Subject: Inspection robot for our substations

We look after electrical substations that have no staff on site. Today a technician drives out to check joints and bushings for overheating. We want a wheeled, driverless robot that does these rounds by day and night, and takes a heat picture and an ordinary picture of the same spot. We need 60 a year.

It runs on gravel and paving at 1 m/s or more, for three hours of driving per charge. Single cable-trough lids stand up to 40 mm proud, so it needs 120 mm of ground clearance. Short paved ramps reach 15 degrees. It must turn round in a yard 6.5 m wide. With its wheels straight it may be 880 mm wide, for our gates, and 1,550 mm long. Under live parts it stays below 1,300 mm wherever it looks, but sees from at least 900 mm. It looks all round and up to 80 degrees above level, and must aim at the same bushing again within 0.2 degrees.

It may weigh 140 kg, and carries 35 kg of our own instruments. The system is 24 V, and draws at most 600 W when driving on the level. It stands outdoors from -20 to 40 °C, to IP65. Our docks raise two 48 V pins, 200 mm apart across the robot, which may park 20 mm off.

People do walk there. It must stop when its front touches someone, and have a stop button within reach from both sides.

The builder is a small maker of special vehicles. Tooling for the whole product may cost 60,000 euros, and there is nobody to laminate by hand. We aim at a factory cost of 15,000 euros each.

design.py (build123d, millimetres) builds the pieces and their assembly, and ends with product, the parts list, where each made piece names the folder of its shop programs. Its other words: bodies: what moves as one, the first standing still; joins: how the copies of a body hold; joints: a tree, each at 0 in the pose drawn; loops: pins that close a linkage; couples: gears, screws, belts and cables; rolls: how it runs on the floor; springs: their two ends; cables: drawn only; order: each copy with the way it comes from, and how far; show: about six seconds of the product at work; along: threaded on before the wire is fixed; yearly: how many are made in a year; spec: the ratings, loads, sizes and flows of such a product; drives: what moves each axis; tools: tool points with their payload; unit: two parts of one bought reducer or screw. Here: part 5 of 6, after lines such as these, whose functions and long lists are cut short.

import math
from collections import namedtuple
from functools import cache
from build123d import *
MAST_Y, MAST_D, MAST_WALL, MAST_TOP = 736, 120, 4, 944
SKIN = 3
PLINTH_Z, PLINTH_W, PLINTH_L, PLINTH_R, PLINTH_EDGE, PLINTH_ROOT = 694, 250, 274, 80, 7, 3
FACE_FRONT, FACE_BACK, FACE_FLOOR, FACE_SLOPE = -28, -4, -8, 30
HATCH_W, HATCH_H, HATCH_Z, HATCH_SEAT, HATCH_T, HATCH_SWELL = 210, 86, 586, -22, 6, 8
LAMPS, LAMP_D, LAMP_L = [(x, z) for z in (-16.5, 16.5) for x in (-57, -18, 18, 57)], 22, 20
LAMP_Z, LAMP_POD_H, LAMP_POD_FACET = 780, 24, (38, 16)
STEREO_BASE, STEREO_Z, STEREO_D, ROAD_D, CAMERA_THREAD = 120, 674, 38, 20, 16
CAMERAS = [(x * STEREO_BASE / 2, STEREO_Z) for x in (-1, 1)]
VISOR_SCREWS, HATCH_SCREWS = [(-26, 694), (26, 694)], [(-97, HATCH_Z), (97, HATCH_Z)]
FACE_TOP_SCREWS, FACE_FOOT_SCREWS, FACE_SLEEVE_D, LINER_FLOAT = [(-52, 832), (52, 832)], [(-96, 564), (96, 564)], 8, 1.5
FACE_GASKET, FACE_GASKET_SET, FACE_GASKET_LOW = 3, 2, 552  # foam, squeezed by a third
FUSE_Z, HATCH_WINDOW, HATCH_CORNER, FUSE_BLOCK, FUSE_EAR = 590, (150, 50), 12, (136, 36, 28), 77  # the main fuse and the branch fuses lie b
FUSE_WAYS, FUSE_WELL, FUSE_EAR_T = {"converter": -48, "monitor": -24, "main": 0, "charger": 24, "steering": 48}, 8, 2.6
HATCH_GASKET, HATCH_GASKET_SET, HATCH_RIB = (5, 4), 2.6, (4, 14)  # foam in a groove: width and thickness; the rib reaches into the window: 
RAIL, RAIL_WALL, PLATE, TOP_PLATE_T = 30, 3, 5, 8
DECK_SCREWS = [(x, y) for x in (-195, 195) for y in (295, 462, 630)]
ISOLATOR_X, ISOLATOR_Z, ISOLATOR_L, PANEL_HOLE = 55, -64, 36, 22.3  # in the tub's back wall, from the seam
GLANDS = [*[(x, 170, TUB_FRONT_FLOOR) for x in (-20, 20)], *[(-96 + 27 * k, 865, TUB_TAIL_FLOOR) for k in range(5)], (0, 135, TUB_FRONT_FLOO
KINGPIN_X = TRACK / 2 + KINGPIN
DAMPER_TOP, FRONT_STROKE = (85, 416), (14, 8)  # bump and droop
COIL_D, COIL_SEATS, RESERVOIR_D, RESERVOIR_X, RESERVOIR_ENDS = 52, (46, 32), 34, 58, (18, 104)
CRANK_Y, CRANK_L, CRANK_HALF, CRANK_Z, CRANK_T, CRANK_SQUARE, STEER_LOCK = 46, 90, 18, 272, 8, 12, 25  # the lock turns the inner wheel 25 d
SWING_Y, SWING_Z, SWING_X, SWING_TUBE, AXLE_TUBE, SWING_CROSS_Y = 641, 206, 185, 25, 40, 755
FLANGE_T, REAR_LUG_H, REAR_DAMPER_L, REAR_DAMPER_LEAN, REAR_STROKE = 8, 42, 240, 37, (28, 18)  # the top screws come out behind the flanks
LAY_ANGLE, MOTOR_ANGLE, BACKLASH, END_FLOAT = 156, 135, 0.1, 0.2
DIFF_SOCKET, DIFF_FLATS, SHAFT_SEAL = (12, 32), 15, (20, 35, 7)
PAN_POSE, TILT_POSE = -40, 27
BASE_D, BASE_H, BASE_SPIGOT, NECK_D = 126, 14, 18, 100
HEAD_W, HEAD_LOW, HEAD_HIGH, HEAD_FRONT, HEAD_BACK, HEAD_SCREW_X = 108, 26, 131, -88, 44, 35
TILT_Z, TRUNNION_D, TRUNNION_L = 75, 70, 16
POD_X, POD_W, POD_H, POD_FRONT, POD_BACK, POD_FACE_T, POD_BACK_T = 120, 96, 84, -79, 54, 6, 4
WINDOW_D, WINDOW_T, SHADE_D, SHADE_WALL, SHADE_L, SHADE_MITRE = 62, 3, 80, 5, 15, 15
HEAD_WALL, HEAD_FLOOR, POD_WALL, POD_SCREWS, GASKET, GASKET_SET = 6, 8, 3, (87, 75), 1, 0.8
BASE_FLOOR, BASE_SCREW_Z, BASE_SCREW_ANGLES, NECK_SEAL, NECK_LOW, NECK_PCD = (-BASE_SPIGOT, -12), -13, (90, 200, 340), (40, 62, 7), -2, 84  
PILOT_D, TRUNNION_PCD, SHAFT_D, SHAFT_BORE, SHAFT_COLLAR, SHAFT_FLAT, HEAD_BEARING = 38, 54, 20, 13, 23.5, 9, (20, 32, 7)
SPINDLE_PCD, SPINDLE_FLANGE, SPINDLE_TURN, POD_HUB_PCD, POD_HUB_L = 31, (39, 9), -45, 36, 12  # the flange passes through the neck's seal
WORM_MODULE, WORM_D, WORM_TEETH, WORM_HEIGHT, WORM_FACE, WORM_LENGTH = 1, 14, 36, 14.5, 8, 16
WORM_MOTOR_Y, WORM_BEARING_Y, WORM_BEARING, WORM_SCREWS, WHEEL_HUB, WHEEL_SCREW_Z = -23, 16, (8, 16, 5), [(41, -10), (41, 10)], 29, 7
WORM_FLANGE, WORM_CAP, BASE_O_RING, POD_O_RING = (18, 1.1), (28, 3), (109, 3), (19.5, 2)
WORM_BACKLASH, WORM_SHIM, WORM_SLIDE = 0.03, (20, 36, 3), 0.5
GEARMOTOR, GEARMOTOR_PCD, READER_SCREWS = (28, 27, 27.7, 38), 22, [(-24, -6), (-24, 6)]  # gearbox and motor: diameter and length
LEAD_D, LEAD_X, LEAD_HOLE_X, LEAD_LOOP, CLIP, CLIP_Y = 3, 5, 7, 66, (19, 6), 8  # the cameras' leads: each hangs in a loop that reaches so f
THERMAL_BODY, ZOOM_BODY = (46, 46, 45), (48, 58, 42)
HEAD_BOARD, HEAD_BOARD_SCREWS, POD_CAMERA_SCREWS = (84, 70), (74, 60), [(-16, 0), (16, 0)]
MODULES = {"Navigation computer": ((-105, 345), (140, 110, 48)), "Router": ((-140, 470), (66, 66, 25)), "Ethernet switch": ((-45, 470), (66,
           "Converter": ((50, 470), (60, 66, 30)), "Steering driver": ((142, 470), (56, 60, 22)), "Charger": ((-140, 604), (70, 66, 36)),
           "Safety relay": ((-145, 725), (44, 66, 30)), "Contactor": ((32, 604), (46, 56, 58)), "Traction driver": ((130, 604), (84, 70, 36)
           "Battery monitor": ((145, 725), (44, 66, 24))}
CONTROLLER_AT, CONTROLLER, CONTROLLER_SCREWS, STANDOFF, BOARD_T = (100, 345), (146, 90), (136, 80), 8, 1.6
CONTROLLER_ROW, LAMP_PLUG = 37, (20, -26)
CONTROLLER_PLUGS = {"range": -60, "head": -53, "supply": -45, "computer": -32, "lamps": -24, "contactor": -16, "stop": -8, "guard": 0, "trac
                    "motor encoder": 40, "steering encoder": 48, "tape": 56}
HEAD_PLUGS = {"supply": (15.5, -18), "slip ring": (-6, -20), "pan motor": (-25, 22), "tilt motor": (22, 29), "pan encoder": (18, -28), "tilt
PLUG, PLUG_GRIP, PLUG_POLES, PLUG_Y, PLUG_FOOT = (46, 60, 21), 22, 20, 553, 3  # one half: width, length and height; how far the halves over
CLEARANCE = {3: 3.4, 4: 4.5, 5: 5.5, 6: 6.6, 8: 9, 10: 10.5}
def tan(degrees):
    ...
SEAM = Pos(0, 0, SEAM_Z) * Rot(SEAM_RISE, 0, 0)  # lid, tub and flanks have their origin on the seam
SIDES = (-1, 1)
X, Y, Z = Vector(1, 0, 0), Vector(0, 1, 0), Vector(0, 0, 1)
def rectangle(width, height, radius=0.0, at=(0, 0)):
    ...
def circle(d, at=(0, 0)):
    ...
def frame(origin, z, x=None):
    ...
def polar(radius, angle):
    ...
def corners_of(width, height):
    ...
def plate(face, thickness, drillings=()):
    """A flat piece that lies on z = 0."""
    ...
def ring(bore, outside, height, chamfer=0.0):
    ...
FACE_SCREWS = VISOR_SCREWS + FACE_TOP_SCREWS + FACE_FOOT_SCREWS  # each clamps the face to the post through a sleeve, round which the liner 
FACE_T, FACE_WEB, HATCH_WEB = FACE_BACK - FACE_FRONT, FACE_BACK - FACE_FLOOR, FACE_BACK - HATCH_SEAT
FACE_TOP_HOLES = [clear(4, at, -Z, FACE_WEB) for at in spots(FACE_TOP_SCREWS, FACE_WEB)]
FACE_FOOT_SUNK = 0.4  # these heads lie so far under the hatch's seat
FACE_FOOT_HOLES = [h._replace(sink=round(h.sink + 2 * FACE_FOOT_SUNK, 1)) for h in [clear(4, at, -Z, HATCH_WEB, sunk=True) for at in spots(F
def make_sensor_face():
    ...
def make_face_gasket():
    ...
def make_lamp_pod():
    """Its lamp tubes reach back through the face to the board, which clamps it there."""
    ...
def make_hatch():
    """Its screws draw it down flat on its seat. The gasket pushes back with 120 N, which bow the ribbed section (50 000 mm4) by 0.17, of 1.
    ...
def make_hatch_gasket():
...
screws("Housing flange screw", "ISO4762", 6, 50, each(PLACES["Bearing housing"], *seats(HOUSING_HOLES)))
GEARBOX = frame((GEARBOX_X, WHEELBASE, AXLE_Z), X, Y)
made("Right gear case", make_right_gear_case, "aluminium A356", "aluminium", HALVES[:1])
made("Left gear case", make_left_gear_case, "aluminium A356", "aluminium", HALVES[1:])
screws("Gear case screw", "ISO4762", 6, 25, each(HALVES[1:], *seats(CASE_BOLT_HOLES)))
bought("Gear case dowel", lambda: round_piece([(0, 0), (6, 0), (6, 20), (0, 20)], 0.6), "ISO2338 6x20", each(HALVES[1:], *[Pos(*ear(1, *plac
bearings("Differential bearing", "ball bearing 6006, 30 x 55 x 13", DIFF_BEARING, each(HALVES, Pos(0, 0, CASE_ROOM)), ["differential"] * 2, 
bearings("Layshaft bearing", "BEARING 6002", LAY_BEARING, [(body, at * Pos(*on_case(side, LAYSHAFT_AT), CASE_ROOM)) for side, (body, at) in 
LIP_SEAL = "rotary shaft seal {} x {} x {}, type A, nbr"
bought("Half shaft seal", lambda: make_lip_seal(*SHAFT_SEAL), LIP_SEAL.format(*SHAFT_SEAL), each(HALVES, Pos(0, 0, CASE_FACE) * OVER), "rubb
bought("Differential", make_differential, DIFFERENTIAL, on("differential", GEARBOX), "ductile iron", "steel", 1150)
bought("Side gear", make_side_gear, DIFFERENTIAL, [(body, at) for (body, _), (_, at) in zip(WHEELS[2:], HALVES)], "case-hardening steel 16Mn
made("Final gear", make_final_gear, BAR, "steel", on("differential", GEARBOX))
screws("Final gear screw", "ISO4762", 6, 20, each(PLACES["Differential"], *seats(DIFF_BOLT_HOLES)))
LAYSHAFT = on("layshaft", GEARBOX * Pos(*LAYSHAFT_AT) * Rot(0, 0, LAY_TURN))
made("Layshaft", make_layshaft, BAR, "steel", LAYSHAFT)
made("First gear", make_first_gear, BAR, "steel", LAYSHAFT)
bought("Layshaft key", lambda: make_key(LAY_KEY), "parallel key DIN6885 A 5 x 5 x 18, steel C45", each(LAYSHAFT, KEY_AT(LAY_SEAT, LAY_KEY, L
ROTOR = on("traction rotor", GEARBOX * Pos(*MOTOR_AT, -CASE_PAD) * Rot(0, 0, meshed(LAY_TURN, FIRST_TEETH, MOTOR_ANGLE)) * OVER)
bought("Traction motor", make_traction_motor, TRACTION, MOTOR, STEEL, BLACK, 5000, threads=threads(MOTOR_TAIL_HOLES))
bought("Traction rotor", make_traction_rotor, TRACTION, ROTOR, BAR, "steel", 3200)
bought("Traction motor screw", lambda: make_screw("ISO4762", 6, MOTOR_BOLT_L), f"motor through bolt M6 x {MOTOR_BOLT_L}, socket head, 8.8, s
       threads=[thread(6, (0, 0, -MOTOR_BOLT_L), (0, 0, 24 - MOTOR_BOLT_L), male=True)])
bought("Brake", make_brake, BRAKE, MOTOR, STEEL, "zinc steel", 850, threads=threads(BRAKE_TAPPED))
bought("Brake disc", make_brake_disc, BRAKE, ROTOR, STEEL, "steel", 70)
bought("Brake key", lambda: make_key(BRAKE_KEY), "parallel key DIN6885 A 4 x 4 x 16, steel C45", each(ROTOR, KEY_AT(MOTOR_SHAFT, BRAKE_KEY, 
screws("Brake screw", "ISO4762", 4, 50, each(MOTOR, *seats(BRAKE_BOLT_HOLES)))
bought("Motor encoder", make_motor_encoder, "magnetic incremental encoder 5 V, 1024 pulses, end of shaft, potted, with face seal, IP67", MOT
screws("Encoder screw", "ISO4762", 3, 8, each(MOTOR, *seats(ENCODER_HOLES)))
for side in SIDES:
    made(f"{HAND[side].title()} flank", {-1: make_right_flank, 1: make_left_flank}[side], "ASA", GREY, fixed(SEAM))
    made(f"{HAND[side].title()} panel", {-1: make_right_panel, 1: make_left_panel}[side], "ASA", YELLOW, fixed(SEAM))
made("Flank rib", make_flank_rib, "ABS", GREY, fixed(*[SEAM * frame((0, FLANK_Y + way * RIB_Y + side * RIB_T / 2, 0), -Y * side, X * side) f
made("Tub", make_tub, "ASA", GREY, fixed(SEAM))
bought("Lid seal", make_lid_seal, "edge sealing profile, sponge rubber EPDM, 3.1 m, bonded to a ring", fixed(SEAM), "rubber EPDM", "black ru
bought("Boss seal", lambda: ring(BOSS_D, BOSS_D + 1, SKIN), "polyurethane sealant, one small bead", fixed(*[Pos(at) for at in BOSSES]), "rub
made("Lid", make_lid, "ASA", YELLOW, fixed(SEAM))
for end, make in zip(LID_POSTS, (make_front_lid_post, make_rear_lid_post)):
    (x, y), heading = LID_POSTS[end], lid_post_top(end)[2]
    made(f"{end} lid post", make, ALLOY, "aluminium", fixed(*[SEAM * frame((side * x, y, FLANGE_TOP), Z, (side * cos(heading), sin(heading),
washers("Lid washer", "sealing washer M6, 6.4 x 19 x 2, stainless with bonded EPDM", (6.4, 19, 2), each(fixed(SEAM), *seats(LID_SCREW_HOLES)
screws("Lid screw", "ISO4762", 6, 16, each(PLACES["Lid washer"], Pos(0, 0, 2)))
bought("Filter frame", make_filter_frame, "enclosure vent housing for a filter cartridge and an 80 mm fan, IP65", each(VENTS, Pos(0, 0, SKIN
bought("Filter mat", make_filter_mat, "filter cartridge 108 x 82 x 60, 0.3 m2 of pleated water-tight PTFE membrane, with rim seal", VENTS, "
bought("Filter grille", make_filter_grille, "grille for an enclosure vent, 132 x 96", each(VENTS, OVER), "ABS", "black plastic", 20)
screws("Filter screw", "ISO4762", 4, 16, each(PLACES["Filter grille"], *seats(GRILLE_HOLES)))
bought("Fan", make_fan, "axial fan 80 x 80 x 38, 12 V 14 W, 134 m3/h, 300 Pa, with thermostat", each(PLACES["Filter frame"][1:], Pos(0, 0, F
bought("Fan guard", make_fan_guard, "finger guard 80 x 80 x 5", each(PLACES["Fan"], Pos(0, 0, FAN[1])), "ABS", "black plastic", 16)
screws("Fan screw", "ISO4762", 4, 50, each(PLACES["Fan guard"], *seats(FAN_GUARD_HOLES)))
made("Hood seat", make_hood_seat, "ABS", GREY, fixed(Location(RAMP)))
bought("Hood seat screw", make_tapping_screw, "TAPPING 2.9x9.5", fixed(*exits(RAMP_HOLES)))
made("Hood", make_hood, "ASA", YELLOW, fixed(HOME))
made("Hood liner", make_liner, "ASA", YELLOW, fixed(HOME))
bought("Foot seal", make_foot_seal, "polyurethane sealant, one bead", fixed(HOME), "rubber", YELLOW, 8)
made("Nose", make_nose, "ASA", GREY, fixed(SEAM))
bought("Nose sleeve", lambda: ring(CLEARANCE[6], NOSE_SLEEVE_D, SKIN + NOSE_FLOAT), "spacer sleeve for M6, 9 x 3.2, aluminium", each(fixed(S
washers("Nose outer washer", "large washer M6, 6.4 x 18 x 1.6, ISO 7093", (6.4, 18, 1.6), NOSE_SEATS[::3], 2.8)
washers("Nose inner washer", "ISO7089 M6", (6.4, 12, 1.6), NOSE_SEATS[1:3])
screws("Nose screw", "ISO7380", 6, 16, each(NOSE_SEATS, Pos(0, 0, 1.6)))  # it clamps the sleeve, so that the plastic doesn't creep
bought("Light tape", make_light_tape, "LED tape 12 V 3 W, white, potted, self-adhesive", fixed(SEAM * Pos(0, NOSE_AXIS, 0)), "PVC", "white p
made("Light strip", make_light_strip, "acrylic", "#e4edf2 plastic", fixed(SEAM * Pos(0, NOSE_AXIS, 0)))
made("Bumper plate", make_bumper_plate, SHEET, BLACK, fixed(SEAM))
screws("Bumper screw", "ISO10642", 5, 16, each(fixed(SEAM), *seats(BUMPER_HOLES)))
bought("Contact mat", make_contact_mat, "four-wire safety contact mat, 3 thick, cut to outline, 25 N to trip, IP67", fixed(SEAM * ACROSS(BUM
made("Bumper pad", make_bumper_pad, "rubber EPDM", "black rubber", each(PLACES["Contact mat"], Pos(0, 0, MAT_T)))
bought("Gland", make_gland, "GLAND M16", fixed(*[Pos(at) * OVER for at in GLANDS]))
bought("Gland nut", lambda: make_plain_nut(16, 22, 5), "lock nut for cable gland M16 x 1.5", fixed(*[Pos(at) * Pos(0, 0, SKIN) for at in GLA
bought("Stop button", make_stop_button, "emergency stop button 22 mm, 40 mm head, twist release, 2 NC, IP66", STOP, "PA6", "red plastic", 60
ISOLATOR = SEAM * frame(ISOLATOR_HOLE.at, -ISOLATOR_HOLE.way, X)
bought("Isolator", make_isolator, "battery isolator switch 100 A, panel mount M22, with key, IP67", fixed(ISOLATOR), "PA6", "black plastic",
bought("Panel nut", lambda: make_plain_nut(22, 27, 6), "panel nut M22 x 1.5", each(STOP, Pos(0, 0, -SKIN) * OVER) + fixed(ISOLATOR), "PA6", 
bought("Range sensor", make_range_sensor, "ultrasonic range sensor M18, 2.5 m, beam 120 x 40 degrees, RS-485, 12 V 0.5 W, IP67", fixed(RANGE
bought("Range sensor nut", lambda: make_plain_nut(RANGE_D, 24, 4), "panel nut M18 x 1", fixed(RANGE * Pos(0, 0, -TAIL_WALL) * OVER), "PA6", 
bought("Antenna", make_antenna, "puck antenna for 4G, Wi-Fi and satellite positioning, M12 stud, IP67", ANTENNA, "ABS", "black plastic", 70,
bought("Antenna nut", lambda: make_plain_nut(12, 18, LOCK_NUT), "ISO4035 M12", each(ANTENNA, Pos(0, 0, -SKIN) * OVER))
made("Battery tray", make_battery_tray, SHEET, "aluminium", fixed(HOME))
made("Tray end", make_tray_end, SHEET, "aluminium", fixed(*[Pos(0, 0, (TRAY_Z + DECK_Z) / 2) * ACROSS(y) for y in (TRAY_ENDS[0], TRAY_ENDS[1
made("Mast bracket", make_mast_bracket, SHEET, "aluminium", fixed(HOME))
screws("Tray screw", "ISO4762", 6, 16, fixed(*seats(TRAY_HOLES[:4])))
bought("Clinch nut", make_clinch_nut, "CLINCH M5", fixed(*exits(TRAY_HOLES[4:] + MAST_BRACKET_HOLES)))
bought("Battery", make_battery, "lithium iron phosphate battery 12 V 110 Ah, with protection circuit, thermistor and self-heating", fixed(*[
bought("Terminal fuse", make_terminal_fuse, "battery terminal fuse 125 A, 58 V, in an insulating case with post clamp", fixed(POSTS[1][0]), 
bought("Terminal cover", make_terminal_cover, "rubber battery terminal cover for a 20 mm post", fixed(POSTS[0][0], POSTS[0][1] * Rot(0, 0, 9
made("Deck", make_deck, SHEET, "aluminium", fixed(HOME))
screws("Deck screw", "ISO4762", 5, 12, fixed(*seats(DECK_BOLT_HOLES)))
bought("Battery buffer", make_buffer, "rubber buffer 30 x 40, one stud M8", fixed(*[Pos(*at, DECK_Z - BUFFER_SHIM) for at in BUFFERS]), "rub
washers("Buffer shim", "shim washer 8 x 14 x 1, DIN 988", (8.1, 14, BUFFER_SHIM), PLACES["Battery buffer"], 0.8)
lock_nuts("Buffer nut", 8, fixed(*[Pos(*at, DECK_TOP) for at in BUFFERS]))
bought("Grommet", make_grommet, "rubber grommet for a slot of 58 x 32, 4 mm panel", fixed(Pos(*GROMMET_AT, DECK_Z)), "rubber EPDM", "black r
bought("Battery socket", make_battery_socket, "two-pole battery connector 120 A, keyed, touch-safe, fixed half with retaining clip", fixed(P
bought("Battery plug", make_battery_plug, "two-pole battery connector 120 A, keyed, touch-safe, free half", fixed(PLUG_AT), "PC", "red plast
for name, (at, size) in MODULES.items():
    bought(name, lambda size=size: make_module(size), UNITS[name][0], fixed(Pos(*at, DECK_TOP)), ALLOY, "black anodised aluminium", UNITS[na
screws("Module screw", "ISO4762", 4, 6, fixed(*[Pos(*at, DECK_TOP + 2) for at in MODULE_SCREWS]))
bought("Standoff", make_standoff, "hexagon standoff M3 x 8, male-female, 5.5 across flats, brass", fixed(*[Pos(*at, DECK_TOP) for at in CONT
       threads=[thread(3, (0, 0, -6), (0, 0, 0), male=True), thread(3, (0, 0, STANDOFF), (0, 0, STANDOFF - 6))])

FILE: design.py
made("Controller board", make_controller_board, "FR4", "green plastic", fixed(Pos(*CONTROLLER_AT, DECK_TOP + STANDOFF)))
screws("Controller screw", "ISO4762", 3, 6, each(PLACES["Controller board"], *seats(board_holes(corners_of(*CONTROLLER_SCREWS)))))
MAST_GREY = "#6a6c6e paint"
made("Mast foot", make_mast_foot, ALLOY, MAST_GREY, fixed(Pos(0, MAST_Y, DECK_TOP)))
made("Mast", make_mast, ALLOY, MAST_GREY, fixed(Pos(0, MAST_Y, MAST_LOW)))
made("Mast ring", make_mast_ring, ALLOY, MAST_GREY, fixed(Pos(0, MAST_Y, PLINTH_Z - SKIN - GASKET_SET - PLATE)))
made("Collar gasket", make_collar_gasket, "rubber EPDM", "black rubber", each(PLACES["Mast ring"], Pos(0, 0, PLATE)))
bought("Mast grommet", make_mast_grommet, "rubber cable eye 20 x 15, for a tube wall of 4", PLACES["Mast"], "rubber EPDM", "black rubber", 2)
screws("Mast foot screw", "ISO4762", 6, 12, fixed(*seats(DECK_MAST_HOLES)))
made("Mast collar", make_mast_collar, ALLOY, MAST_GREY, fixed(Pos(0, MAST_Y, PLINTH_Z)))
screws("Collar screw", "ISO10642", 4, 12, each(PLACES["Mast collar"], *seats(COLLAR_HOLES)))

# ---- Sensor face
ON_GASKET = Pos(0, -FACE_GASKET_SET, 0)
FACE = fixed(ON_GASKET * ACROSS(FACE_BACK))
LAMP_POD = each(FACE, Pos(0, LAMP_Z, 0))
made("Sensor post", make_sensor_post, SHEET, "aluminium", fixed(HOME))
screws("Post screw", "ISO4762", 6, 16, fixed(*seats(POST_HOLES[-2:])))
bought("Branch fuses", make_fuse_block, "panel blade fuse block, five separate ways: a spring clip for a MAXI fuse, and 15 A, 10 A, 30 A and 1 A", fixed(frame((0, POST_Y, FUSE_Z), Y, X)), "PA6", "black plastic", 160)
bought("Main fuse", make_main_fuse, "MAXI blade fuse 80 A, 32 V", each(PLACES["Branch fuses"], Pos(FUSE_WAYS["main"], 0, FUSE_WELL)), "PA6", "white plastic", 6)
screws("Fuse block screw", "ISO4762", 4, 6, each(PLACES["Branch fuses"], *seats(FUSE_BLOCK_HOLES)))
made("Face gasket", make_face_gasket, "foam", "black rubber", fixed(ACROSS(FACE_BACK)))
made("Sensor face", make_sensor_face, ALLOY, SILVER, FACE)
bought("Face sleeve", lambda: ring(CLEARANCE[4], FACE_SLEEVE_D, SKIN + FACE_GASKET_SET), "spacer sleeve for M4, 8 x 5, aluminium", each(FACE, *[Pos(*at) * OVER for at in FACE_SCREWS]), ALLOY, "aluminium", 0.5)
sealing_screws("Face top screw", "ISO7380", 4, 16, each(FACE, *seats(FACE_TOP_HOLES)))
sealing_screws("Face foot screw", "ISO10642", 4, 30, each(each(FACE, *seats(FACE_FOOT_HOLES)), Pos(0, 0, -FACE_FOOT_SUNK)))
made("Lamp pod", make_lamp_pod, "PA12", SILVER, LAMP_POD)
made("Lamp board", make_lamp_board, "FR4", "white plastic", each(LAMP_POD, Pos(0, 0, -BOARD_T)))
bought("Lamp board screw", make_tapping_screw, "TAPPING 2.9x9.5", each(LAMP_POD, *[Pos(*at, -BOARD_T) * OVER for at in LAMP_BOARD_SCREWS]))
bought("Lamp lens", make_lamp_lens, "LED reflector lens 22 mm, 25 degrees", each(LAMP_POD, *[Pos(*at) for at in LAMPS]), "PC", "#77726a plastic", 4)
STEREO, STEREO_AT = "sealed USB stereo camera, base 120, common shutter, with road camera, 5 V 3 W, two M16 x 1.5 barrels", each(FACE, Pos(0, STEREO_Z, FACE_WEB))
bought("Stereo camera", make_stereo_camera, STEREO, STEREO_AT, ALLOY, "#74777a paint", 150, threads=[thread(CAMERA_THREAD, (x, 0, -30), (x, 0, 0), True, 1.5) for x, _ in CAMERAS])
bought("Stereo camera lens", lambda: make_camera_lens(STEREO_D), STEREO, each(STEREO_AT, *[Pos(x, 0) for x, _ in CAMERAS]), "glass", "#2a2350 plastic", 2)
bought("Road camera lens", lambda: make_camera_lens(ROAD_D), STEREO, STEREO_AT, "glass", "#2a2350 plastic", 2)
bought("Camera nut", lambda: make_plain_nut(CAMERA_THREAD, 24, 8), "ISO4035 M16x1.5", each(FACE, *[Pos(*at) * OVER for at in CAMERAS]))
made("Visor", make_visor, SHEET, SILVER, fixed(ON_GASKET))
sealing_screws("Visor screw", "ISO7380", 4, 16, each(PLACES["Visor"], *seats(VISOR_HOLES)))
made("Hatch", make_hatch, "PA12", SILVER, each(FACE, Pos(0, HATCH_Z, HATCH_WEB)))
made("Hatch gasket", make_hatch_gasket, "foam", "black rubber", each(PLACES["Hatch"], Pos(0, 0, HATCH_GASKET_SET - HATCH_GASKET[1])))
screws("Hatch screw", "ISO7380", 4, 16, each(FACE, *[Pos(*at, HATCH_WEB + HATCH_T) for at in HATCH_SCREWS]))

# ---- Head
HEAD_BASE = Pos(0, MAST_Y, MAST_TOP)
HEAD = HEAD_BASE * Rot(0, 0, PAN_POSE)
TILT = HEAD * Pos(0, 0, TILT_Z) * Rot(-TILT_POSE, 0, 0)
PAN = on("pan", HEAD)
made("Head base", make_head_base, ALLOY, SILVER, fixed(HEAD_BASE))
o_rings("Mast O-ring", BASE_O_RING, fixed(HEAD_BASE * Pos(0, 0, sum(BASE_GROOVE) / 2)))
sealing_screws("Head screw", "ISO10642", 4, 12, each(PLACES["Mast"], *seats(MAST_SCREW_HOLES)))
SPINDLE = fixed(HEAD_BASE * Rot(0, 0, SPINDLE_TURN))
made("Pan spindle", make_pan_spindle, BAR, "steel", SPINDLE)
screws("Spindle screw", "ISO4762", 4, 12, each(fixed(HEAD_BASE), *seats(SPINDLE_SEATS)))
bought("Slip ring", make_slip_ring, "capsule slip ring, 18 ways of 2 A, with two Ethernet links", each(SPINDLE, Pos(0, 0, BASE_FLOOR[0])), "ABS", "black plastic", 14)

bought("Pan seal", lambda: make_lip_seal(*NECK_SEAL), LIP_SEAL.format(*NECK_SEAL), each(SPINDLE, Pos(0, 0, BASE_H - NECK_SEAL[2])), "rubber NBR", "black rubber", 20)
made("Neck", make_neck, ALLOY, "aluminium", PAN)
screws("Neck screw", "ISO4762", 4, 12, each(PAN, *seats(NECK_HOLES[:4])))
made("Head housing", make_head_housing, ALLOY, SILVER, PAN)
TRUNNIONS = each(PAN, *TILT_WALLS)
made("Trunnion", make_trunnion, ALLOY, "aluminium", TRUNNIONS)
screws("Trunnion screw", "ISO4762", 4, 16, each(TRUNNIONS, *seats(TRUNNION_HOLES[:4])))
bought("Tilt seal", lambda: make_lip_seal(*SHAFT_SEAL), LIP_SEAL.format(*SHAFT_SEAL), each(TRUNNIONS, Pos(0, 0, HEAD_WALL + TRUNNION_L - SHAFT_SEAL[2])), "rubber NBR", "black rubber", 8)
bearings("Pan bearing", "BEARING 6804", HEAD_BEARING, each(PAN, Pos(0, 0, NECK_LOW + HEAD_BEARING[2]) * OVER, Pos(0, 0, FLOOR_Z - HEAD_BEARING[2])), ["frame"] * 2)
made("Pan spacer", make_pan_spacer, BAR, "blackened steel", each(SPINDLE, Pos(0, 0, NECK_LOW + HEAD_BEARING[2])))
bearings("Tilt bearing", "BEARING 6804", HEAD_BEARING, each(TRUNNIONS, Pos(0, 0, HEAD_BEARING[2]) * OVER), ["tilt"] * 2)
made("Tilt shaft", make_tilt_shaft, BAR, "nickel", on("tilt", TILT * frame((0, 0, 0), X, -Z)))
bought("Cable bush", lambda: ring(8.4, 9.95, 5, 0.3), "nylon cable sleeve 10 x 8.4 x 5", each(PLACES["Tilt shaft"], *[frame((1 - SHAFT_BORE / 2, 0, h.at.Z), -X) for h in TILT_SHAFT_HOLES]), "PA6", "white plastic", 0.1)
bought("Cable clip", make_cable_clip, "self-adhesive cable clip 19 x 19, for two leads of 3", each(PAN, Pos(0, CLIP_Y, HEAD_HIGH - HEAD_FLOOR) * OVER), "PA6", "white plastic", 1)
# the pan wheel stands still on the spindle, and the housing walks round it
WORM_WHEELS = [*each(SPINDLE, WORM_SETS["pan"][0]), ("tilt", HEAD * WORM_SETS["tilt"][0] * Rot(0, 0, TILT_POSE))]
BRACKETS = on("pan", *[HEAD * place * (HOME if hand > 0 else Pos(0, 0, BRACKET_H) * Rot(0, 180, 0)) for place, hand, _ in WORM_SETS.values()])
WORMS = [(f"{axis} worm", at * WORM_AXIS * Rot(0, 0, -WORM_TEETH * pose)) for axis, (_, at), pose in zip(WORM_SETS, BRACKETS, (PAN_POSE - SPINDLE_TURN, TILT_POSE))]
made("Worm wheel", make_worm_wheel, "phosphor bronze", "bronze", WORM_WHEELS)
screws("Worm wheel set screw", "ISO4026", 4, 5, each(WORM_WHEELS, frame((0, SHAFT_FLAT + 5, WHEEL_SCREW_Z), Y)))
bought("Encoder ring", lambda: ring(WHEEL_HUB + 0.05, WHEEL_HUB + 5, 3.5), "magnetic pole ring for an absolute encoder, 29 x 34 x 3.5", each(WORM_WHEELS, Pos(0, 0, 1)), "stainless steel 430", "dark grey plastic", 6)
bought("Encoder reader", make_encoder_reader, "magnetic absolute encoder read head, 5 V", on("pan", *[HEAD * place * Pos(hand * READER_SCREWS[0][0], 0, 0) for place, hand, _ in WORM_SETS.values()]), "PA6-GF30", "black plastic", 4, threads=threads(READER_HOLES))
sealing_screws("Reader screw", "ISO10642", 3, 12, each(PAN, *seats(READER_SEATS)))
made("Worm bracket", make_worm_bracket, ALLOY, "aluminium", BRACKETS)
bought("Worm shim", lambda: plate(rectangle(*WORM_SHIM[:2]), WORM_SHIM[2]), f"laminated peel shim 20 x 36, bought {WORM_SHIM[2] + WORM_SLIDE} thick and peeled to fit, foils of 0.025, stainless",
       each(BRACKETS, frame((BRACKET_BACK[1], (WORM_MOTOR_Y + BRACKET_END) / 2, WORM_HEIGHT), X, Z)), "stainless steel 304", "steel", 17)
washers("Bracket washer", "sealing washer M4, 4.3 x 9 x 1, stainless with bonded NBR", (4.3, 9, 1), each(PAN, *seats(BRACKET_SEATS)), 0.3)
screws("Bracket screw", "ISO7380", 4, 12, each(PLACES["Bracket washer"], Pos(0, 0, 1)))
made("Worm", make_worm, BAR, "steel", WORMS)
screws("Worm set screw", "ISO4026", 3, 3, each(WORMS, frame((5.5, 0, WORM_SCREW_Y), X)))
bearings("Worm bearing", "flanged ball bearing F688, 8 x 16 x 5, flange 18", WORM_BEARING, each(BRACKETS, WORM_AXIS * Pos(0, 0, WORM_SHOULDER)), [body for body, _ in WORMS], WORM_FLANGE,
         material="bearing steel 100Cr6", finish="steel", grams=2)
washers("Worm washer", "ISO7089 M4", (4.3, 9, 0.8), each(WORMS, Pos(0, 0, WORM_SHOULDER + WORM_BEARING[2])))
screws("Worm end screw", "ISO7380", 4, 8, each(PLACES["Worm washer"], Pos(0, 0, 0.8)))
made("Worm cap", make_worm_cap, BAR, "steel", each(BRACKETS, WORM_AXIS * Pos(0, 0, BRACKET_END)))
screws("Worm cap screw", "ISO4762", 3, 8, each(PLACES["Worm cap"], *seats(WORM_CAP_HOLES)))
HEAD_MOTOR = "planetary gear motor 28 mm, 12 V, 220 rpm, 0.2 N m"
HEAD_MOTORS = each(BRACKETS, WORM_AXIS * Pos(0, 0, WORM_MOTOR_Y))
bought("Gear motor", make_gearmotor_gearbox, HEAD_MOTOR, HEAD_MOTORS, "steel and zinc", "steel", 70.2, threads=threads(GEARMOTOR_TAPPED))
bought("Gear motor can", make_gearmotor_can, HEAD_MOTOR, HEAD_MOTORS, "zinc steel", "grey zinc steel", 85)
bought("Gear motor shaft", make_gearmotor_shaft, HEAD_MOTOR, each(WORMS, Pos(0, 0, WORM_MOTOR_Y)), BAR, "steel", 5.3)
screws("Gear motor screw", "ISO4762", 3, 8, each(BRACKETS, *seats(GEARMOTOR_HOLES)))
HEAD_ENDS = each(PAN, frame((0, HEAD_FRONT, HEAD_MIDDLE), -Y, X), frame((0, HEAD_BACK, HEAD_MIDDLE), Y, X))
COVERS = each(HEAD_ENDS, Pos(0, 0, GASKET_SET))
made("Head gasket", make_head_gasket, "rubber EPDM", "grey rubber", HEAD_ENDS)
made("Front cover", make_front_cover, ALLOY, SILVER, COVERS[:1])
made("Rear cover", make_rear_cover, ALLOY, SILVER, COVERS[1:])
screws("Front cover screw", "ISO7380", 4, 25, each(COVERS[:1], *seats(FRONT_COVER_HOLES)))
screws("Rear cover screw", "ISO7380", 4, 20, each(COVERS[1:], *seats(REAR_COVER_HOLES[:4])))
made("Head board", make_head_board, "FR4", "green plastic", each(COVERS[1:], OVER))
screws("Head board screw", "ISO4762", 3, 6, each(PLACES["Head board"], *seats(board_holes(corners_of(*HEAD_BOARD_SCREWS)))))
PODS = on("tilt", *[TILT * frame((side * POD_X, POD_BACK, 0), -Y, X * side) for side in SIDES])
POD_HUBS = on("tilt", *[TILT * frame((side * POD_WALL_X, 0, 0), X * side, -Z * side) for side in SIDES])
POD_FRONTS, POD_BACKS = [on("tilt", *[TILT * frame((side * POD_X, y, 0), Y * way, X) for side in SIDES]) for y, way in ((POD_FRONT, -1), (POD_BACK, 1))]
POD_FACES, POD_LIDS = each(POD_FRONTS, Pos(0, 0, GASKET_SET)), each(POD_BACKS, Pos(0, 0, GASKET_SET))
made("Pod", make_pod, ALLOY, SILVER, PODS)
made("Pod hub", make_pod_hub, ALLOY, "aluminium", POD_HUBS)
o_rings("Pod O-ring", POD_O_RING, each(POD_HUBS, Pos(0, 0, 0.4 * POD_O_RING[1])))
sealing_screws("Pod hub screw", "ISO10642", 4, 12, each(PODS, *seats(POD_SEAT_HOLES)))
screws("Pod set screw", "ISO4026", 4, 12, each(POD_HUBS, frame((0, SHAFT_FLAT + 12, POD_HUB_L / 2), Y)))
made("Pod gasket", make_pod_gasket, "rubber EPDM", "grey rubber", POD_FRONTS + POD_BACKS)
made("Pod face", make_pod_face, ALLOY, SILVER, POD_FACES)
made("Pod back", make_pod_back, ALLOY, SILVER, POD_LIDS)
screws("Pod face screw", "ISO7380", 4, 16, each(POD_FACES, *seats(POD_FACE_HOLES)))
screws("Pod back screw", "ISO7380", 4, 12, each(POD_LIDS, *seats(POD_BACK_HOLES[:4])))
made("Sunshade", make_sunshade, PROFILE, SILVER, each(POD_FACES, Pos(0, 0, POD_FACE_T)))
WINDOWS = each(POD_FACES, Pos(0, 0, POD_FACE_T))
bought("Thermal window", lambda: plate(circle(WINDOW_D), WINDOW_T), "germanium window 62 x 3, hard coated", WINDOWS[:1], "glass", "#8d8a86 plastic", 48)
bought("Zoom window", lambda: plate(circle(WINDOW_D), WINDOW_T), "glass window 62 x 3, coated", WINDOWS[1:], "glass", "#6fa8dc plastic", 23)
for name, what, body, lens, grams, pod in (("Thermal camera", "thermal camera core 640 x 480 with lens, 12 V 3 W", THERMAL_BODY, 54, 240, POD_LIDS[:1]), ("Zoom camera", "zoom camera block 30 x, 12 V 5 W", ZOOM_BODY, 50, 260, POD_LIDS[1:])):
    bought(name, lambda b=body, d=lens: make_pod_camera(b, d), what, each(pod, OVER), ALLOY, "black anodised aluminium", grams, threads=threads(POD_CAMERA_TAPPED))
sealing_screws("Pod camera screw", "ISO7380", 3, 10, each(POD_LIDS, *seats(POD_CAMERA_HOLES)))


def copies(name):
    shape = MAKERS[name]()
    return [at * shape for _, at in PLACES[name]]


# ================================================================ Product
def ids(names, share=0, of=1):
    """The names of the copies of these pieces, or one of so many equal shares of each."""
    return [f"{name}-{k + 1}" for name in names.split(", ") for count in [len(PLACES[name]) // of] for k in range(share * count, (share + 1) * count)]


PLACE = {copy: at for name in PLACES for copy, (_, at) in zip(ids(name), PLACES[name])}
BODIES = {"frame": []}
for name in PLACES:
    for copy, (body, _) in zip(ids(name), PLACES[name]):
        BODIES.setdefault(body, []).append(copy)


def paired(kind, many, few):
    """Joins each of many to the one of few that it belongs to."""
    many, few = [ids(c) if isinstance(c, str) else c for c in (many, few)]
    return [[copy, few[k * len(few) // len(many)], kind] for k, copy in enumerate(many)]


def crossed(kind, first, second):
    return [[a, b, kind] for a in (ids(first) if isinstance(first, str) else first) for b in (ids(second) if isinstance(second, str) else second)]


JOINS = [
    # frame and mast: TIG fillet welds
    *crossed("weld", "Main rail", "Cross member"), *crossed("weld", "Front rail", ["Cross member-1", *ids("Bulkhead, Nose plate")]), *crossed("weld", "Bulkhead", "Steering shelf, Top plate"),
    *crossed("weld", "Damper bridge", "Top plate"), *crossed("weld", "Nose bar, Bumper post", "Nose plate"), *crossed("weld", "Tower plate", ["Cross member-2"]), *crossed("weld", "Mast foot, Mast ring", "Mast"),
    *paired("weld", ids("Frame boss")[:4:2] + ids("Frame boss")[1:4:2], "Cross member"), *crossed("weld", ids("Frame boss")[4:], "Top plate"), *paired("weld", "Nose gusset", "Front rail"), *crossed("weld", "Nose gusset", "Nose plate"),
    *paired("weld", "Rail doubler", "Front rail"), *paired("weld", "Rail doubler", ids("Main rail")[:2]), *crossed("weld", "Rail doubler", ["Cross member-1", "Bulkhead-1"]),
    *crossed("weld", "Tray end", "Battery tray"), *crossed("weld", "Mast bracket", ["Tray end-2"]),
    *paired("crimp", "Rivet nut", ids("Main rail")[:2]),
    # wishbones and swing arm: MIG fillet welds
    *paired("weld", ids("Wishbone leg") + ids("Swing arm leg"), "Pivot eye"), *paired("weld", "Wishbone leg", "Wishbone nose"), *paired("weld", ids("Wishbone leg", 0, 2), "Saddle"),
    *paired("weld", "Front lug, Rear lug", "Saddle, Right axle tube, Left axle tube"), *[join for flange in ("Axle flange", "Housing flange") for join in paired("weld", flange, "Right axle tube, Left axle tube")],
    *paired("weld", "Swing arm leg", "Axle seat"), *crossed("weld", "Swing arm leg", "Swing arm cross tube"),
    *paired("press", "Pivot bush", "Pivot eye"), *paired("press", "Wheel bearing outer ring", "Knuckle, Bearing housing"),
    *[join for part in ("Differential bearing outer ring", "Half shaft seal") for join in paired("press", part, "Right gear case, Left gear case")],
    *crossed("press", "Gear case dowel", "Right gear case"), *crossed("press", "Differential bearing inner ring", "Differential"), *crossed("press", "Layshaft bearing inner ring, First gear", "Layshaft"),
    *crossed("press", "Brake disc", "Traction rotor"), *crossed("press", ids("Clinch nut")[:len(DECK_SCREWS)], "Battery tray"), *crossed("press", ids("Clinch nut")[len(DECK_SCREWS):], "Mast bracket"),
    *crossed("snap", "Grommet", "Deck"), *crossed("snap", "Mast grommet", "Mast"),
    *crossed("press", ids("Terminal cover")[:2], ["Battery-1"]), ["Terminal cover-3", "Battery-2", "press"], ["Terminal fuse-1", "Battery-2", "clamp"],
    *crossed("clamp", "Battery plug", "Battery socket"), *crossed("clamp", "Main fuse", "Branch fuses"),
    *crossed("press", "Pan bearing outer ring", "Neck"), *crossed("press", "Pan seal", "Head base"),
    *paired("press", "Tilt bearing outer ring", "Trunnion"), *paired("press", "Tilt seal", "Trunnion"),
    *crossed("glue", "Slip ring", "Pan spindle"), *crossed("glue", "Cable bush", "Tilt shaft"), *crossed("glue", "Cable clip", "Head housing"), *paired("glue", "Encoder ring", "Worm wheel"),  # retaining compound
    *crossed("glue", "Pan bearing inner ring", "Pan spindle"), *crossed("glue", "Tilt bearing inner ring", "Tilt shaft"), *paired("glue", "Worm shim", "Worm bracket"),
    # body shells: methacrylate adhesive; rubber, lenses and windows: polyurethane sealant
    *crossed("glue", "Right flank, Left flank, Lid seal", "Tub"), *paired("glue", "Right panel, Left panel", "Right flank, Left flank"), *crossed("glue", "Hood", "Lid, Hood liner"),
    *paired("glue", "Flank rib", "Right flank, Left flank"), *crossed("glue", "Flank rib, Cross member, Top plate", "Tub"), *crossed("glue", "Foot seal", "Lid, Hood liner"), *crossed("glue", "Face gasket", "Sensor face"),
    *crossed("glue", "Hood seat", "Lid, Hood"), *crossed("glue", "Front lid post, Rear lid post", "Lid"), *crossed("glue", "Filter frame", "Tub"), *crossed("glue", "Face sleeve", "Sensor face"), *crossed("glue", "Hatch gasket", "Hatch"),
    *crossed("glue", "Boss seal", "Tub"), *paired("glue", "Boss seal", "Frame boss"),
    *crossed("glue", "Light tape", "Nose, Light strip"), *crossed("glue", "Contact mat", "Bumper plate, Bumper pad"), *crossed("glue", "Lamp lens", "Lamp pod"),
    *paired("glue", "Thermal window, Zoom window", "Pod face"), *paired("glue", "Sunshade", "Pod face"),
    # these faces are screwed together on a flange sealant, which seals but doesn't hold them
    *crossed("glue", "Left gear case, Traction motor", "Right gear case"), *crossed("glue", "Neck, Trunnion", "Head housing"), *crossed("glue", "Lamp pod", "Sensor face"),
    # screws without a lock nut, and the ball studs, are set in thread locker; the gears run in grease
]


def hinge(name, parent, body, at, axis, **more):
    return {"name": name, "type": "hinge", "on": parent, "moves": body, "at": numbers(at), "axis": numbers(axis), **more}


def swing(pivot, top, foot, stroke):
    """How far an arm turns toward its damper's top eye at full droop and at full bump."""
    a, b, length = (top - pivot).length, (foot - pivot).length, (top - foot).length
    angle = lambda c: math.degrees(math.acos((a * a + b * b - c * c) / (2 * a * b)))
    return [round(angle(length) - angle(length + change), 2) for change in (stroke[1], -stroke[0])]


JOINTS = [hinge("steering", "frame", "crank", (0, CRANK_Y, CRANK_Z), Z, range=[-STEER_LOCK, STEER_LOCK]),
          hinge("swing arm", "frame", "swing arm", (0, SWING_Y, SWING_Z), X, range=swing(Vector(SWING_Y, SWING_Z), Vector(REAR_TOP), Vector(REAR_FOOT), REAR_STROKE)),
          hinge("drive", "swing arm", "differential", GEARBOX.position, X), hinge("layshaft", "swing arm", "layshaft", LAYSHAFT[0][1].position, X),
          hinge("traction rotor", "swing arm", "traction rotor", ROTOR[0][1].position, X),
          hinge("pan", "frame", "pan", HEAD.position, Z, range=[-180 - PAN_POSE, 180 - PAN_POSE]),
          hinge("tilt", "pan", "tilt", TILT.position, way_of(HEAD, -X), range=[-90 - TILT_POSE, 90 - TILT_POSE]),
          *[hinge(body, "pan", body, at.position, way_of(at, Z)) for body, at in WORMS]]
LOOPS, SPRINGS = [], []
for k, side in enumerate(SIDES):
    hand, lower, inner, outer = HAND[side], LOWER_ARM[side].position, *tie_rod_ends(side)
    JOINTS += [hinge(f"{hand} wishbone", "frame", f"{hand} lower arm", lower, -Y * side, range=swing(lower, TOPS[k], FEET[k][1].position, FRONT_STROKE)),
               hinge(f"{hand} upper wishbone", "frame", f"{hand} upper arm", UPPER_ARM[side].position, -Y * side),
               {**hinge(f"{hand} kingpin", f"{hand} lower arm", f"{hand} knuckle", (side * KINGPIN_X, 0, LOWER_BALL_Z), Z), "type": "ball"},
               {**hinge(f"{hand} tie rod", "crank", f"{hand} tie rod", inner, (outer - inner).normalized()), "type": "ball"}]
    LOOPS += [{"between": [f"{hand} upper arm", f"{hand} knuckle"], "type": "ball", "at": [side * KINGPIN_X, 0, UPPER_BALL_Z], "axis": [0, 0, 1]},
              {"between": [f"{hand} tie rod", f"{hand} knuckle"], "type": "ball", "at": numbers(outer), "axis": [0, 0, 1]}]
JOINTS += [hinge(wheel, carrier_body, wheel, at.position, X) for (wheel, at), (carrier_body, _) in zip(WHEELS, CARRIERS)]
for (body, at), (arm, foot), way, stroke, spring in zip(DAMPERS, FEET, PIN_WAYS, [FRONT_STROKE] * 2 + [REAR_STROKE] * 2, ids("Front damper spring, Rear damper spring")):
    JOINTS += [hinge(f"{body} eye", "frame", body, at.position, way), {**hinge(body, body, f"{body} rod", at.position, way_of(at, Z)), "type": "slide", "range": [-stroke[0], stroke[1]]}]
    LOOPS.append({"between": [f"{body} rod", arm], "at": numbers(foot.position), "axis": numbers(way)})
    SPRINGS.append({"copy": spring, "from": [body, point_of(at, Z * COIL_SEATS[0])], "to": [f"{body} rod", numbers(foot.position - way_of(at, Z) * COIL_SEATS[1])]})


def fit(names, way=Z, travel=60, share=0, of=1, own=True, path=None):
    """Steps that put these pieces in, each from a way in its own frame or in the robot's; the parts of one unit go in together."""
    steps = {}
    for unit in zip(*[ids(name, share, of) for name in names.split(" + ")]):
        moves = tuple(tuple(numbers(way_of(PLACE[unit[0]], move) if own else move)) for move in path or [way])
        steps.setdefault(moves, []).extend(unit)
    return [{"put": put, **({"path": [list(m) for m in moves]} if path else {"from": list(moves[0]), "travel": travel})} for moves, put in steps.items()]


def first(copy):
    return [{"put": [copy]}]


def single(copy, way, travel=60):
    return [{"put": [copy], "from": numbers(way), "travel": travel}]


def aside(name, way, travel, *steps, dodge=()):
    """A group that is built aside, and then put in; dodge: its last moves, from its place outward, where it can't come straight in."""
    put = [{"put": [f"@{name}"], "path": [numbers(move) for move in (*dodge, way * travel)]}] if dodge else single(f"@{name}", way, travel)
    return [{"group": name, "steps": [step for part in steps for step in part]}, *put]


def bearing_steps(name, travel=40, **part):
    return fit(f"{name} outer ring + {name} inner ring", Z, travel, **part)


def hub_steps(k):
    part = {"share": k, "of": 4}
    return [*fit("Hub key", Z, 20, **part), *fit("Hub", Z, 90, **part), *fit("Axle washer", Z, 50, **part), *fit("Axle nut", Z, 50, **part)]


def wheel_end_steps(k, block, shaft):
    return [*first(block), *bearing_steps("Wheel bearing", share=2 * k, of=8), *fit("Bearing spacer", Z, 60, k, 4), *bearing_steps("Wheel bearing", share=2 * k + 1, of=8), *single(shaft, way_of(WHEEL_AT[k], -Z), 130)]


def ball_joint_steps(name, k):
    socket = f"{name} socket-{k + 1}"
    return aside(f"{name.lower()} joint {k + 1}", way_of(PLACE[socket], X), 50, [{"put": [socket, f"{name} stud-{k + 1}"]}], fit(f"{name} joint lock nut", Z, 40, k, 4))


def wishbone(k):
    arm, (leg, other) = ARMS[k][1], ids("Wishbone leg", k, 4)
    saddle = [*fit("Saddle", Z, 40, k, 2), *fit("Front lug", Y, 40, k, 2)] if k < 2 else []
    return [*first(f"Wishbone nose-{k + 1}"), *[step for copy in (leg, other) for step in single(copy, way_of(arm, -X), 40)],
            {"put": ids("Pivot eye")[2 * k:2 * k + 2], "from": numbers(way_of(arm, -X)), "travel": 40}, *saddle, *fit("Pivot bush", Z, 30, k, 5), *fit("Wishbone pin", Z, 180, k, 4), *ball_joint_steps("Wishbone ball", k)]


def wishbone_bolts(k):
    return [step for end in (k, k + 4) for step in [*fit("Wishbone washer", Z, 20, end, 8), *fit("Wishbone bolt", Z, 40, end, 8)]]


def damper_steps(k, way, travel):
    end = ("Front", "Rear")[k // 2]
    unit = [f"{end} damper{part}-{k % 2 + 1}" for part in ("", " reservoir", " rod", " spring")]
    return aside(DAMPERS[k][0], way_of(DAMPERS[k][1], way), travel, [{"put": unit}], *[fit("Damper sleeve", -Z, 30, eye, 8) for eye in (k, k + 4)])


def pin_steps(k):
    """The screws at the feet of the front dampers come up behind the wishbone."""
    way_in = lambda travel: {"own": False, "path": [Y * 110, -Z * 150]} if k in (4, 5) else {"travel": travel}
    return [*fit("Pivot washer", share=2 * k, of=20, **way_in(20)), *fit("Pivot screw", share=k, of=10, **way_in(140 if k < 2 else 70)), *fit("Pivot washer", Z, 19, 2 * k + 1, 20), *fit("Pivot nut", Z, 17, k, 10)]


def front_corner(k):
    """Each arm is bolted in before the next piece hangs on it; the damper stands through the upper one."""
    half, hand = {"share": k, "of": 2}, HAND[SIDES[k]]
    return [*aside(ARMS[k + 2][0], X * SIDES[k], 260, wishbone(k + 2), damper_steps(k, -Z, 260)), *wishbone_bolts(k + 2), *pin_steps(k),
            *aside(f"{hand} knuckle", -Z, 120, wheel_end_steps(k, f"Knuckle-{k + 1}", f"Stub axle-{k + 1}"), hub_steps(k), fit("Steering arm", Z, 40, own=False, **half), fit("Steering arm screw", **half)),
            *aside(ARMS[k][0], -Z, 120, wishbone(k)), *wishbone_bolts(k), *pin_steps(k + 4)]


def tie_rod(k):
    return aside(TIE_RODS[k][0], Z, 40, first(f"Tie rod-{k + 1}"), ball_joint_steps("Ball", 2 * k), ball_joint_steps("Ball", 2 * k + 1))


def worm_set(k):
    part = {"share": k, "of": 2}
    lift = way_of(HEAD * list(WORM_SETS.values())[k][0], Z)
    sideways = way_of(BRACKETS[k][1], -X)
    return aside(f"{list(WORM_SETS)[k]} worm set", way_of(HEAD, -Y), 130, first(f"Worm bracket-{k + 1}"), fit("Gear motor + Gear motor can + Gear motor shaft", -Z, 40, **part),
                 fit("Gear motor screw", own=False, path=[way_of(HEAD, Y) * 12, lift * 0.01 + sideways * 50], **part), fit("Worm", Z, 60, **part), bearing_steps("Worm bearing", **part),
                 fit("Worm washer", Z, 20, **part), fit("Worm end screw", Z, 20, **part), fit("Worm set screw", Z, 25, **part))


def set_mesh(k):
    """The shim slides in from the housing's open back, and is peeled until the play is right; then the bracket is screwed tight."""
    part = {"share": k, "of": 2}
    return [*fit("Worm shim", way_of(HEAD, Y), 70, own=False, **part), *fit("Bracket washer", Z, 20, **part), *fit("Bracket screw", Z, 40, **part)]


def worm_wheel(k):
    place, hand, _ = list(WORM_SETS.values())[k]
    steps = aside(f"{list(WORM_SETS)[k]} wheel", Z, 0, first(f"Worm wheel-{k + 1}"), fit("Encoder ring", -Z, 20, k, 2))
    return [steps[0], {"put": steps[1]["put"], "path": [numbers(way_of(HEAD * place, -X * hand) * 7), numbers(way_of(HEAD, Y) * 90)]}]


def pod(k):
    part = {"share": k, "of": 2}
    hub, put = aside(f"{HAND[SIDES[k]]} pod hub", Z, 0, first(f"Pod hub-{k + 1}"), fit("Pod O-ring", -Z, 20, **part))
    hub_steps = [hub, {"put": put["put"], "path": [numbers(way_of(TILT, X * SIDES[k]) * 3), numbers(way_of(TILT, Y) * 110)]}]
    return [*aside(f"{HAND[SIDES[k]]} pod", way_of(TILT, X * SIDES[k]), 60, first(f"Pod-{k + 1}"), hub_steps, fit("Pod hub screw", **part),
                   fit("Pod gasket", Z, 30, k, 4), fit("Pod face", **part), fit("Pod face screw", **part), fit(["Thermal window", "Zoom window"][k]), fit("Sunshade", **part)),
            *fit("Pod set screw", Z, 80, **part), *fit("Pod gasket", Z, 30, 2 + k, 4),
            *aside(f"{HAND[SIDES[k]]} camera", way_of(TILT, Y), 150, first(f"Pod back-{k + 1}"), fit(["Thermal camera", "Zoom camera"][k]), fit("Pod camera screw", **part)), *fit("Pod back screw", **part)]


def axle_side(k):
    """An axle tube goes onto the gearbox's pilot, and the wheel end into the tube's recess."""
    side, half = SIDES[k], {"share": k, "of": 2}
    hand = HAND[side]
    return [*aside(f"{hand} axle tube", X * side, 60, first(f"{hand.title()} axle tube-1"), fit("Axle flange", -Z, 30, **half), fit("Housing flange", -Z, 30, **half), fit("Rear lug", Y, 40, **half)),
            *fit("Gearbox flange screw", Z, 320, **half), *aside(f"{hand} rear wheel end", X * side, 400, wheel_end_steps(2 + k, f"Bearing housing-{k + 1}", f"{hand.title()} half shaft-1")),
            *fit("Housing flange screw", Z, 70, **half), *hub_steps(2 + k)]


def filter_steps(k):
    """A cartridge is changed through the wheel arch, with the body left on."""
    return [step for name, drop in (("Filter mat", 70), ("Filter grille", 30), ("Filter screw", 30)) for step in fit(name, share=k, of=2, own=False, path=[-Z * drop, X * SIDES[k] * 400])]


# the final gear comes down beside the layshaft's upper bearing, moves in under it, and goes straight down into mesh
PAST_LAYSHAFT = [X * 21, way_of(GEARBOX, Vector(*polar(-7, LAY_ANGLE)))]
ORDER = [
    *first("Cross member-1"), *fit("Main rail", X), *single("Cross member-2", Y), *fit("Tower plate", Y, 80, own=False), *fit("Front rail", -X), *single("Bulkhead-1", -Y, 320),
    *fit("Rail doubler", -Z, own=False), *fit("Steering shelf", -Y),
    *single("Bulkhead-2", -Y, 140), *aside("top plate", Z, 80, first("Top plate-1"), fit("Damper bridge", -Y)),
    *aside("nose plate", -Y, 60, first("Nose plate-1"), fit("Nose bar", -Y), fit("Bumper post")), *fit("Nose gusset"), *fit("Frame boss"), *fit("Rivet nut"),
    *aside("charging contacts", -Z, 60, first("Charge block-1"), fit("Charge plate", -Z), fit("Charge stud sleeve"), fit("Charge plate screw"), fit("Charge stud washer"), fit("Charge plate nut")),
    *fit("Charge block washer"), *fit("Charge block screw"),
    *fit("Steering motor + Steering shaft", path=[Z * 24, -X * 200]), *fit("Steering motor screw", Z, 120), *fit("Steering crank", path=[-Z * 8.2, Y * 110, Z * 200]), *fit("Crank washer", Z, 100), *fit("Crank screw", Z, 120),
    *front_corner(0), *front_corner(1), *tie_rod(0), *tie_rod(1), *fit("Tie rod nut", Z, 30), *fit("Crank jam nut", Z, 30),
    *aside("swing arm", Y, 200, first("Swing arm cross tube-1"), *[single(leg, X * side) for side, leg in zip(SIDES, ids("Swing arm leg"))], fit("Pivot eye", -Y, 40, 4, 5, own=False), fit("Axle seat", -Z, 40),
           fit("Pivot bush", Z, 30, 4, 5), fit("Swing arm sleeve", -Z, 30)), *pin_steps(8), *pin_steps(9),
    *aside("rear axle", Y, 260, first("Right gear case-1"), fit("Gear case dowel"),
           fit("Differential bearing outer ring + Differential bearing inner ring", -Z, 80, 0, 2),
           # the layshaft stands on the anvil while its gear and then its bearings, by their inner rings, are pressed on
           aside("layshaft", X, 120, first("Layshaft-1"), fit("Layshaft key", Z, 20), fit("First gear", -Z), bearing_steps("Layshaft bearing")),
           aside("differential", X, 130, [{"put": ids("Differential, Side gear")}], fit("Final gear", -Z), fit("Final gear screw"), dodge=PAST_LAYSHAFT),
           bearing_steps("Differential bearing", share=1, of=2),
           fit("Left gear case", Z, 80), fit("Gear case screw", Z, 80), fit("Half shaft seal", -Z), fit("Traction motor + Traction rotor"), fit("Traction motor screw", Z, 150),
           fit("Brake key", Z, 20), fit("Brake + Brake disc"), fit("Brake screw", Z, 70), fit("Motor encoder"), fit("Encoder screw"), axle_side(0), axle_side(1), dodge=[Z * 20]),
    *fit("Axle clamp"), *fit("Axle clamp screw", Z, 80), *[step for k in (2, 3) for step in [*damper_steps(k, X, 120), *pin_steps(k), *pin_steps(4 + k)]],
    *aside("lower body", Z, 320, first("Tub-1"), fit("Gland"), fit("Gland nut"), fit("Isolator", -Z, 50), fit("Panel nut", share=1, of=2), fit("Lid seal", -Z, 40), fit("Flank rib", X, 160),
           fit("Range sensor", Z, 50), fit("Range sensor nut", Z, 40), fit("Filter frame"), fit("Fan"), fit("Fan guard"), fit("Fan screw"), single("Right flank-1", -X, 180), single("Left flank-1", X, 180), single("Right panel-1", -X), single("Left panel-1", X)),
    {"put": ids("Boss seal"), "in_place": "poured"}, *aside("battery tray", Z, 320, first("Battery tray-1"), single("Tray end-1", -Y), single("Tray end-2", Y), fit("Mast bracket", Y), fit("Clinch nut", Z, 20)),
    *fit("Tray screw", Z, 320), *fit("Battery", Z, 320), *fit("Terminal fuse"), *fit("Terminal cover"),
    *aside("sensor post", Z, 120, first("Sensor post-1"), fit("Branch fuses"), fit("Fuse block screw")), *fit("Post screw", Z, 420),
    *aside("deck", Z, 80, first("Deck-1"), aside("mast", Z, 60, first("Mast-1"), fit("Mast foot", -Z), fit("Mast ring", Z, 280), fit("Mast grommet", -Y, 20)), fit("Mast foot screw"),
           fit("Buffer shim", -Z), fit("Battery buffer", -Z), fit("Buffer nut"), fit("Grommet"),
           *[fit(name) for name in MODULES], fit("Battery socket"), fit("Module screw", Z, 80), fit("Standoff"), fit("Controller board"), fit("Controller screw")), *fit("Deck screw"),
    *fit("Battery plug", path=[-Y * (PLUG_GRIP + 2), Z * 80]), *fit("Collar gasket", Z, 280),

    *aside("lid", Z, 460, first("Lid-1"), fit("Stop button", Z, 70), fit("Panel nut", share=0, of=2), fit("Antenna"), fit("Antenna nut"), fit("Front lid post", -Z), fit("Rear lid post", -Z),
           fit("Hood seat"), fit("Hood seat screw", Z, 30), fit("Hood"), fit("Hood liner", -Y, 240), [{"put": ids("Foot seal"), "in_place": "poured"}]),
    *[step for name in ("Lid washer", "Lid screw") for step in [*fit(name, share=0, of=2, own=False, path=[way_of(SEAM, -Z) * 40, -Y * 350]), *fit(name, Z, 40, 1, 2)]],
    *fit("Mast collar", Z, 280), *fit("Collar screw"),
    *aside("sensor face", -Y, 200, first("Sensor face-1"), aside("lamp pod", -Y, 60, first("Lamp pod-1"), fit("Lamp lens")), fit("Lamp board", -Z), fit("Lamp board screw"),
           [{"put": ids("Stereo camera, Stereo camera lens, Road camera lens"), "from": numbers(-Y), "travel": 60}], fit("Camera nut"), fit("Face sleeve"), fit("Face gasket", -Z)),
    *fit("Face top screw", Z, 140), *fit("Face foot screw"), *fit("Visor", -Y, 140), *fit("Visor screw", Z, 140), *fit("Main fuse", -Z), *aside("hatch", -Y, 60, first("Hatch-1"), fit("Hatch gasket", -Z)), *fit("Hatch screw"),
    *aside("nose", way_of(SEAM, -Y), 240, first("Nose-1"), fit("Light tape", -Y, 80), fit("Light strip", -Y, 80)), *fit("Nose sleeve"), *fit("Nose outer washer"), *fit("Nose inner washer"), *fit("Nose screw"),
    *fit("Bumper plate", -Y, 120), *fit("Bumper screw"), *fit("Contact mat"), *fit("Bumper pad"),
    *aside("head", Z, 60, first("Head housing-1"), worm_set(1), worm_set(0), worm_wheel(1), fit("Tilt shaft", -Z, 190), worm_wheel(0), fit("Worm cap"), fit("Worm cap screw"),
           fit("Encoder reader", way_of(HEAD, Y), 90, own=False), fit("Reader screw"),
           aside("neck", -Z, 40, first("Neck-1"), bearing_steps("Pan bearing", share=0, of=2), fit("Pan spacer"), bearing_steps("Pan bearing", share=1, of=2)), fit("Neck screw"),
           aside("pan spindle", -Z, 90, first("Pan spindle-1"), fit("Slip ring", -Z)),
           *[aside(f"{HAND[side]} trunnion", way_of(HEAD, X * side), 60, first(f"Trunnion-{k + 1}"), bearing_steps("Tilt bearing", share=k, of=2), fit("Tilt seal", Z, 30, k, 2)) for k, side in enumerate(SIDES)],
           fit("Trunnion screw"), fit("Worm wheel set screw", Z, 70), set_mesh(0), set_mesh(1),
           aside("head base", -Z, 60, first("Head base-1"), fit("Pan seal"), fit("Mast O-ring", -Z)), fit("Spindle screw"),
           fit("Cable bush", Z, 12), fit("Cable clip", way_of(HEAD, Y), 50, own=False), pod(0), pod(1), fit("Head gasket", Z, 30), fit("Front cover"), fit("Front cover screw"),
           aside("rear cover", way_of(HEAD, Y), 60, first("Rear cover-1"), fit("Head board"), fit("Head board screw")), fit("Rear cover screw")),
    *fit("Head screw"), *filter_steps(0), *filter_steps(1), *fit("Rim + Tyre", Z, 150), *fit("Wheel screw"),
]


def cable(d, *runs, finish="black rubber"):
    """A cable along runs (body, corners), each corner rounded; between two runs it hangs free."""
    through = []
    for body, corners in runs:
        pts = [Vector(c) for c in corners]
        legs = [b - a for a, b in zip(pts, pts[1:])]
        ways = [leg.normalized() for leg in legs]
        marks = [(pts[0], ways[0])]
        for k, corner in enumerate(pts[1:-1]):
            reach = min(3.6 * d * tan(ways[k].get_angle(ways[k + 1]) / 2), legs[k].length * (0.49 if k else 0.95), legs[k + 1].length * (0.49 if k + 2 < len(legs) else 0.95))
            marks += [(corner - ways[k] * reach, ways[k]), (corner + ways[k + 1] * reach, ways[k + 1])]
        through += [[body, numbers(at), numbers(way)] for at, way in [*marks, (pts[-1], ways[-1])]]
    return {"d": d, "finish": finish, "through": through}


def socket(unit, place, level):
    """The way up from a socket on the deck, to a level over it."""
    if unit in MODULES:
        (x, y), (_, _, height) = MODULES[unit]
    else:
        x, y, place, height = CONTROLLER_AT[0], CONTROLLER_AT[1] + CONTROLLER_ROW, CONTROLLER_PLUGS[place], STANDOFF + BOARD_T
    return [(x + place, y, DECK_TOP + height), (x + place, y, DECK_TOP + level)]


def head_plug(name, reach=12):
    """The way into a socket of the head board."""
    x, z = HEAD_PLUGS[name]
    return [(x, BOARD_Y - reach, HEAD_MIDDLE + z), (x, BOARD_Y, HEAD_MIDDLE + z)]


def patch(d, level, start, end, **more):
    return cable(d, ("frame", socket(*start, level) + socket(*end, level)[::-1]), **more)


def gland(k, shift=0.0, top=520, bottom=385):
    """The way down through a gland."""
    x, y, _ = GLANDS[k]
    return [(x + shift, y, top), (x + shift, y, bottom)]


def to_isolator(x):
    """Aft past the mast, down behind the deck and into the isolator's back, so far beside its middle."""
    turn, stud = in_frame(ISOLATOR, (x, 0, -SKIN - 2 * ISOLATOR_L), (x, 0, -SKIN - ISOLATOR_L))
    return [(90 + x, 650, 632), (90 + x, 780, 610), (*turn[:2], 605), turn, stud]


def in_frame(place, *corners):
    return [point_of(place, c) for c in corners]


def to_face(unit, place, x, z, y):
    """Forward under the lid, up through its slot and into the back of the sensor face."""
    return cable(4, ("frame", [*socket(unit, place, 68), (x, 250, 612), (x, 130, 525), (x, 40, 525), (x, 40, z), (x, y, z)]))
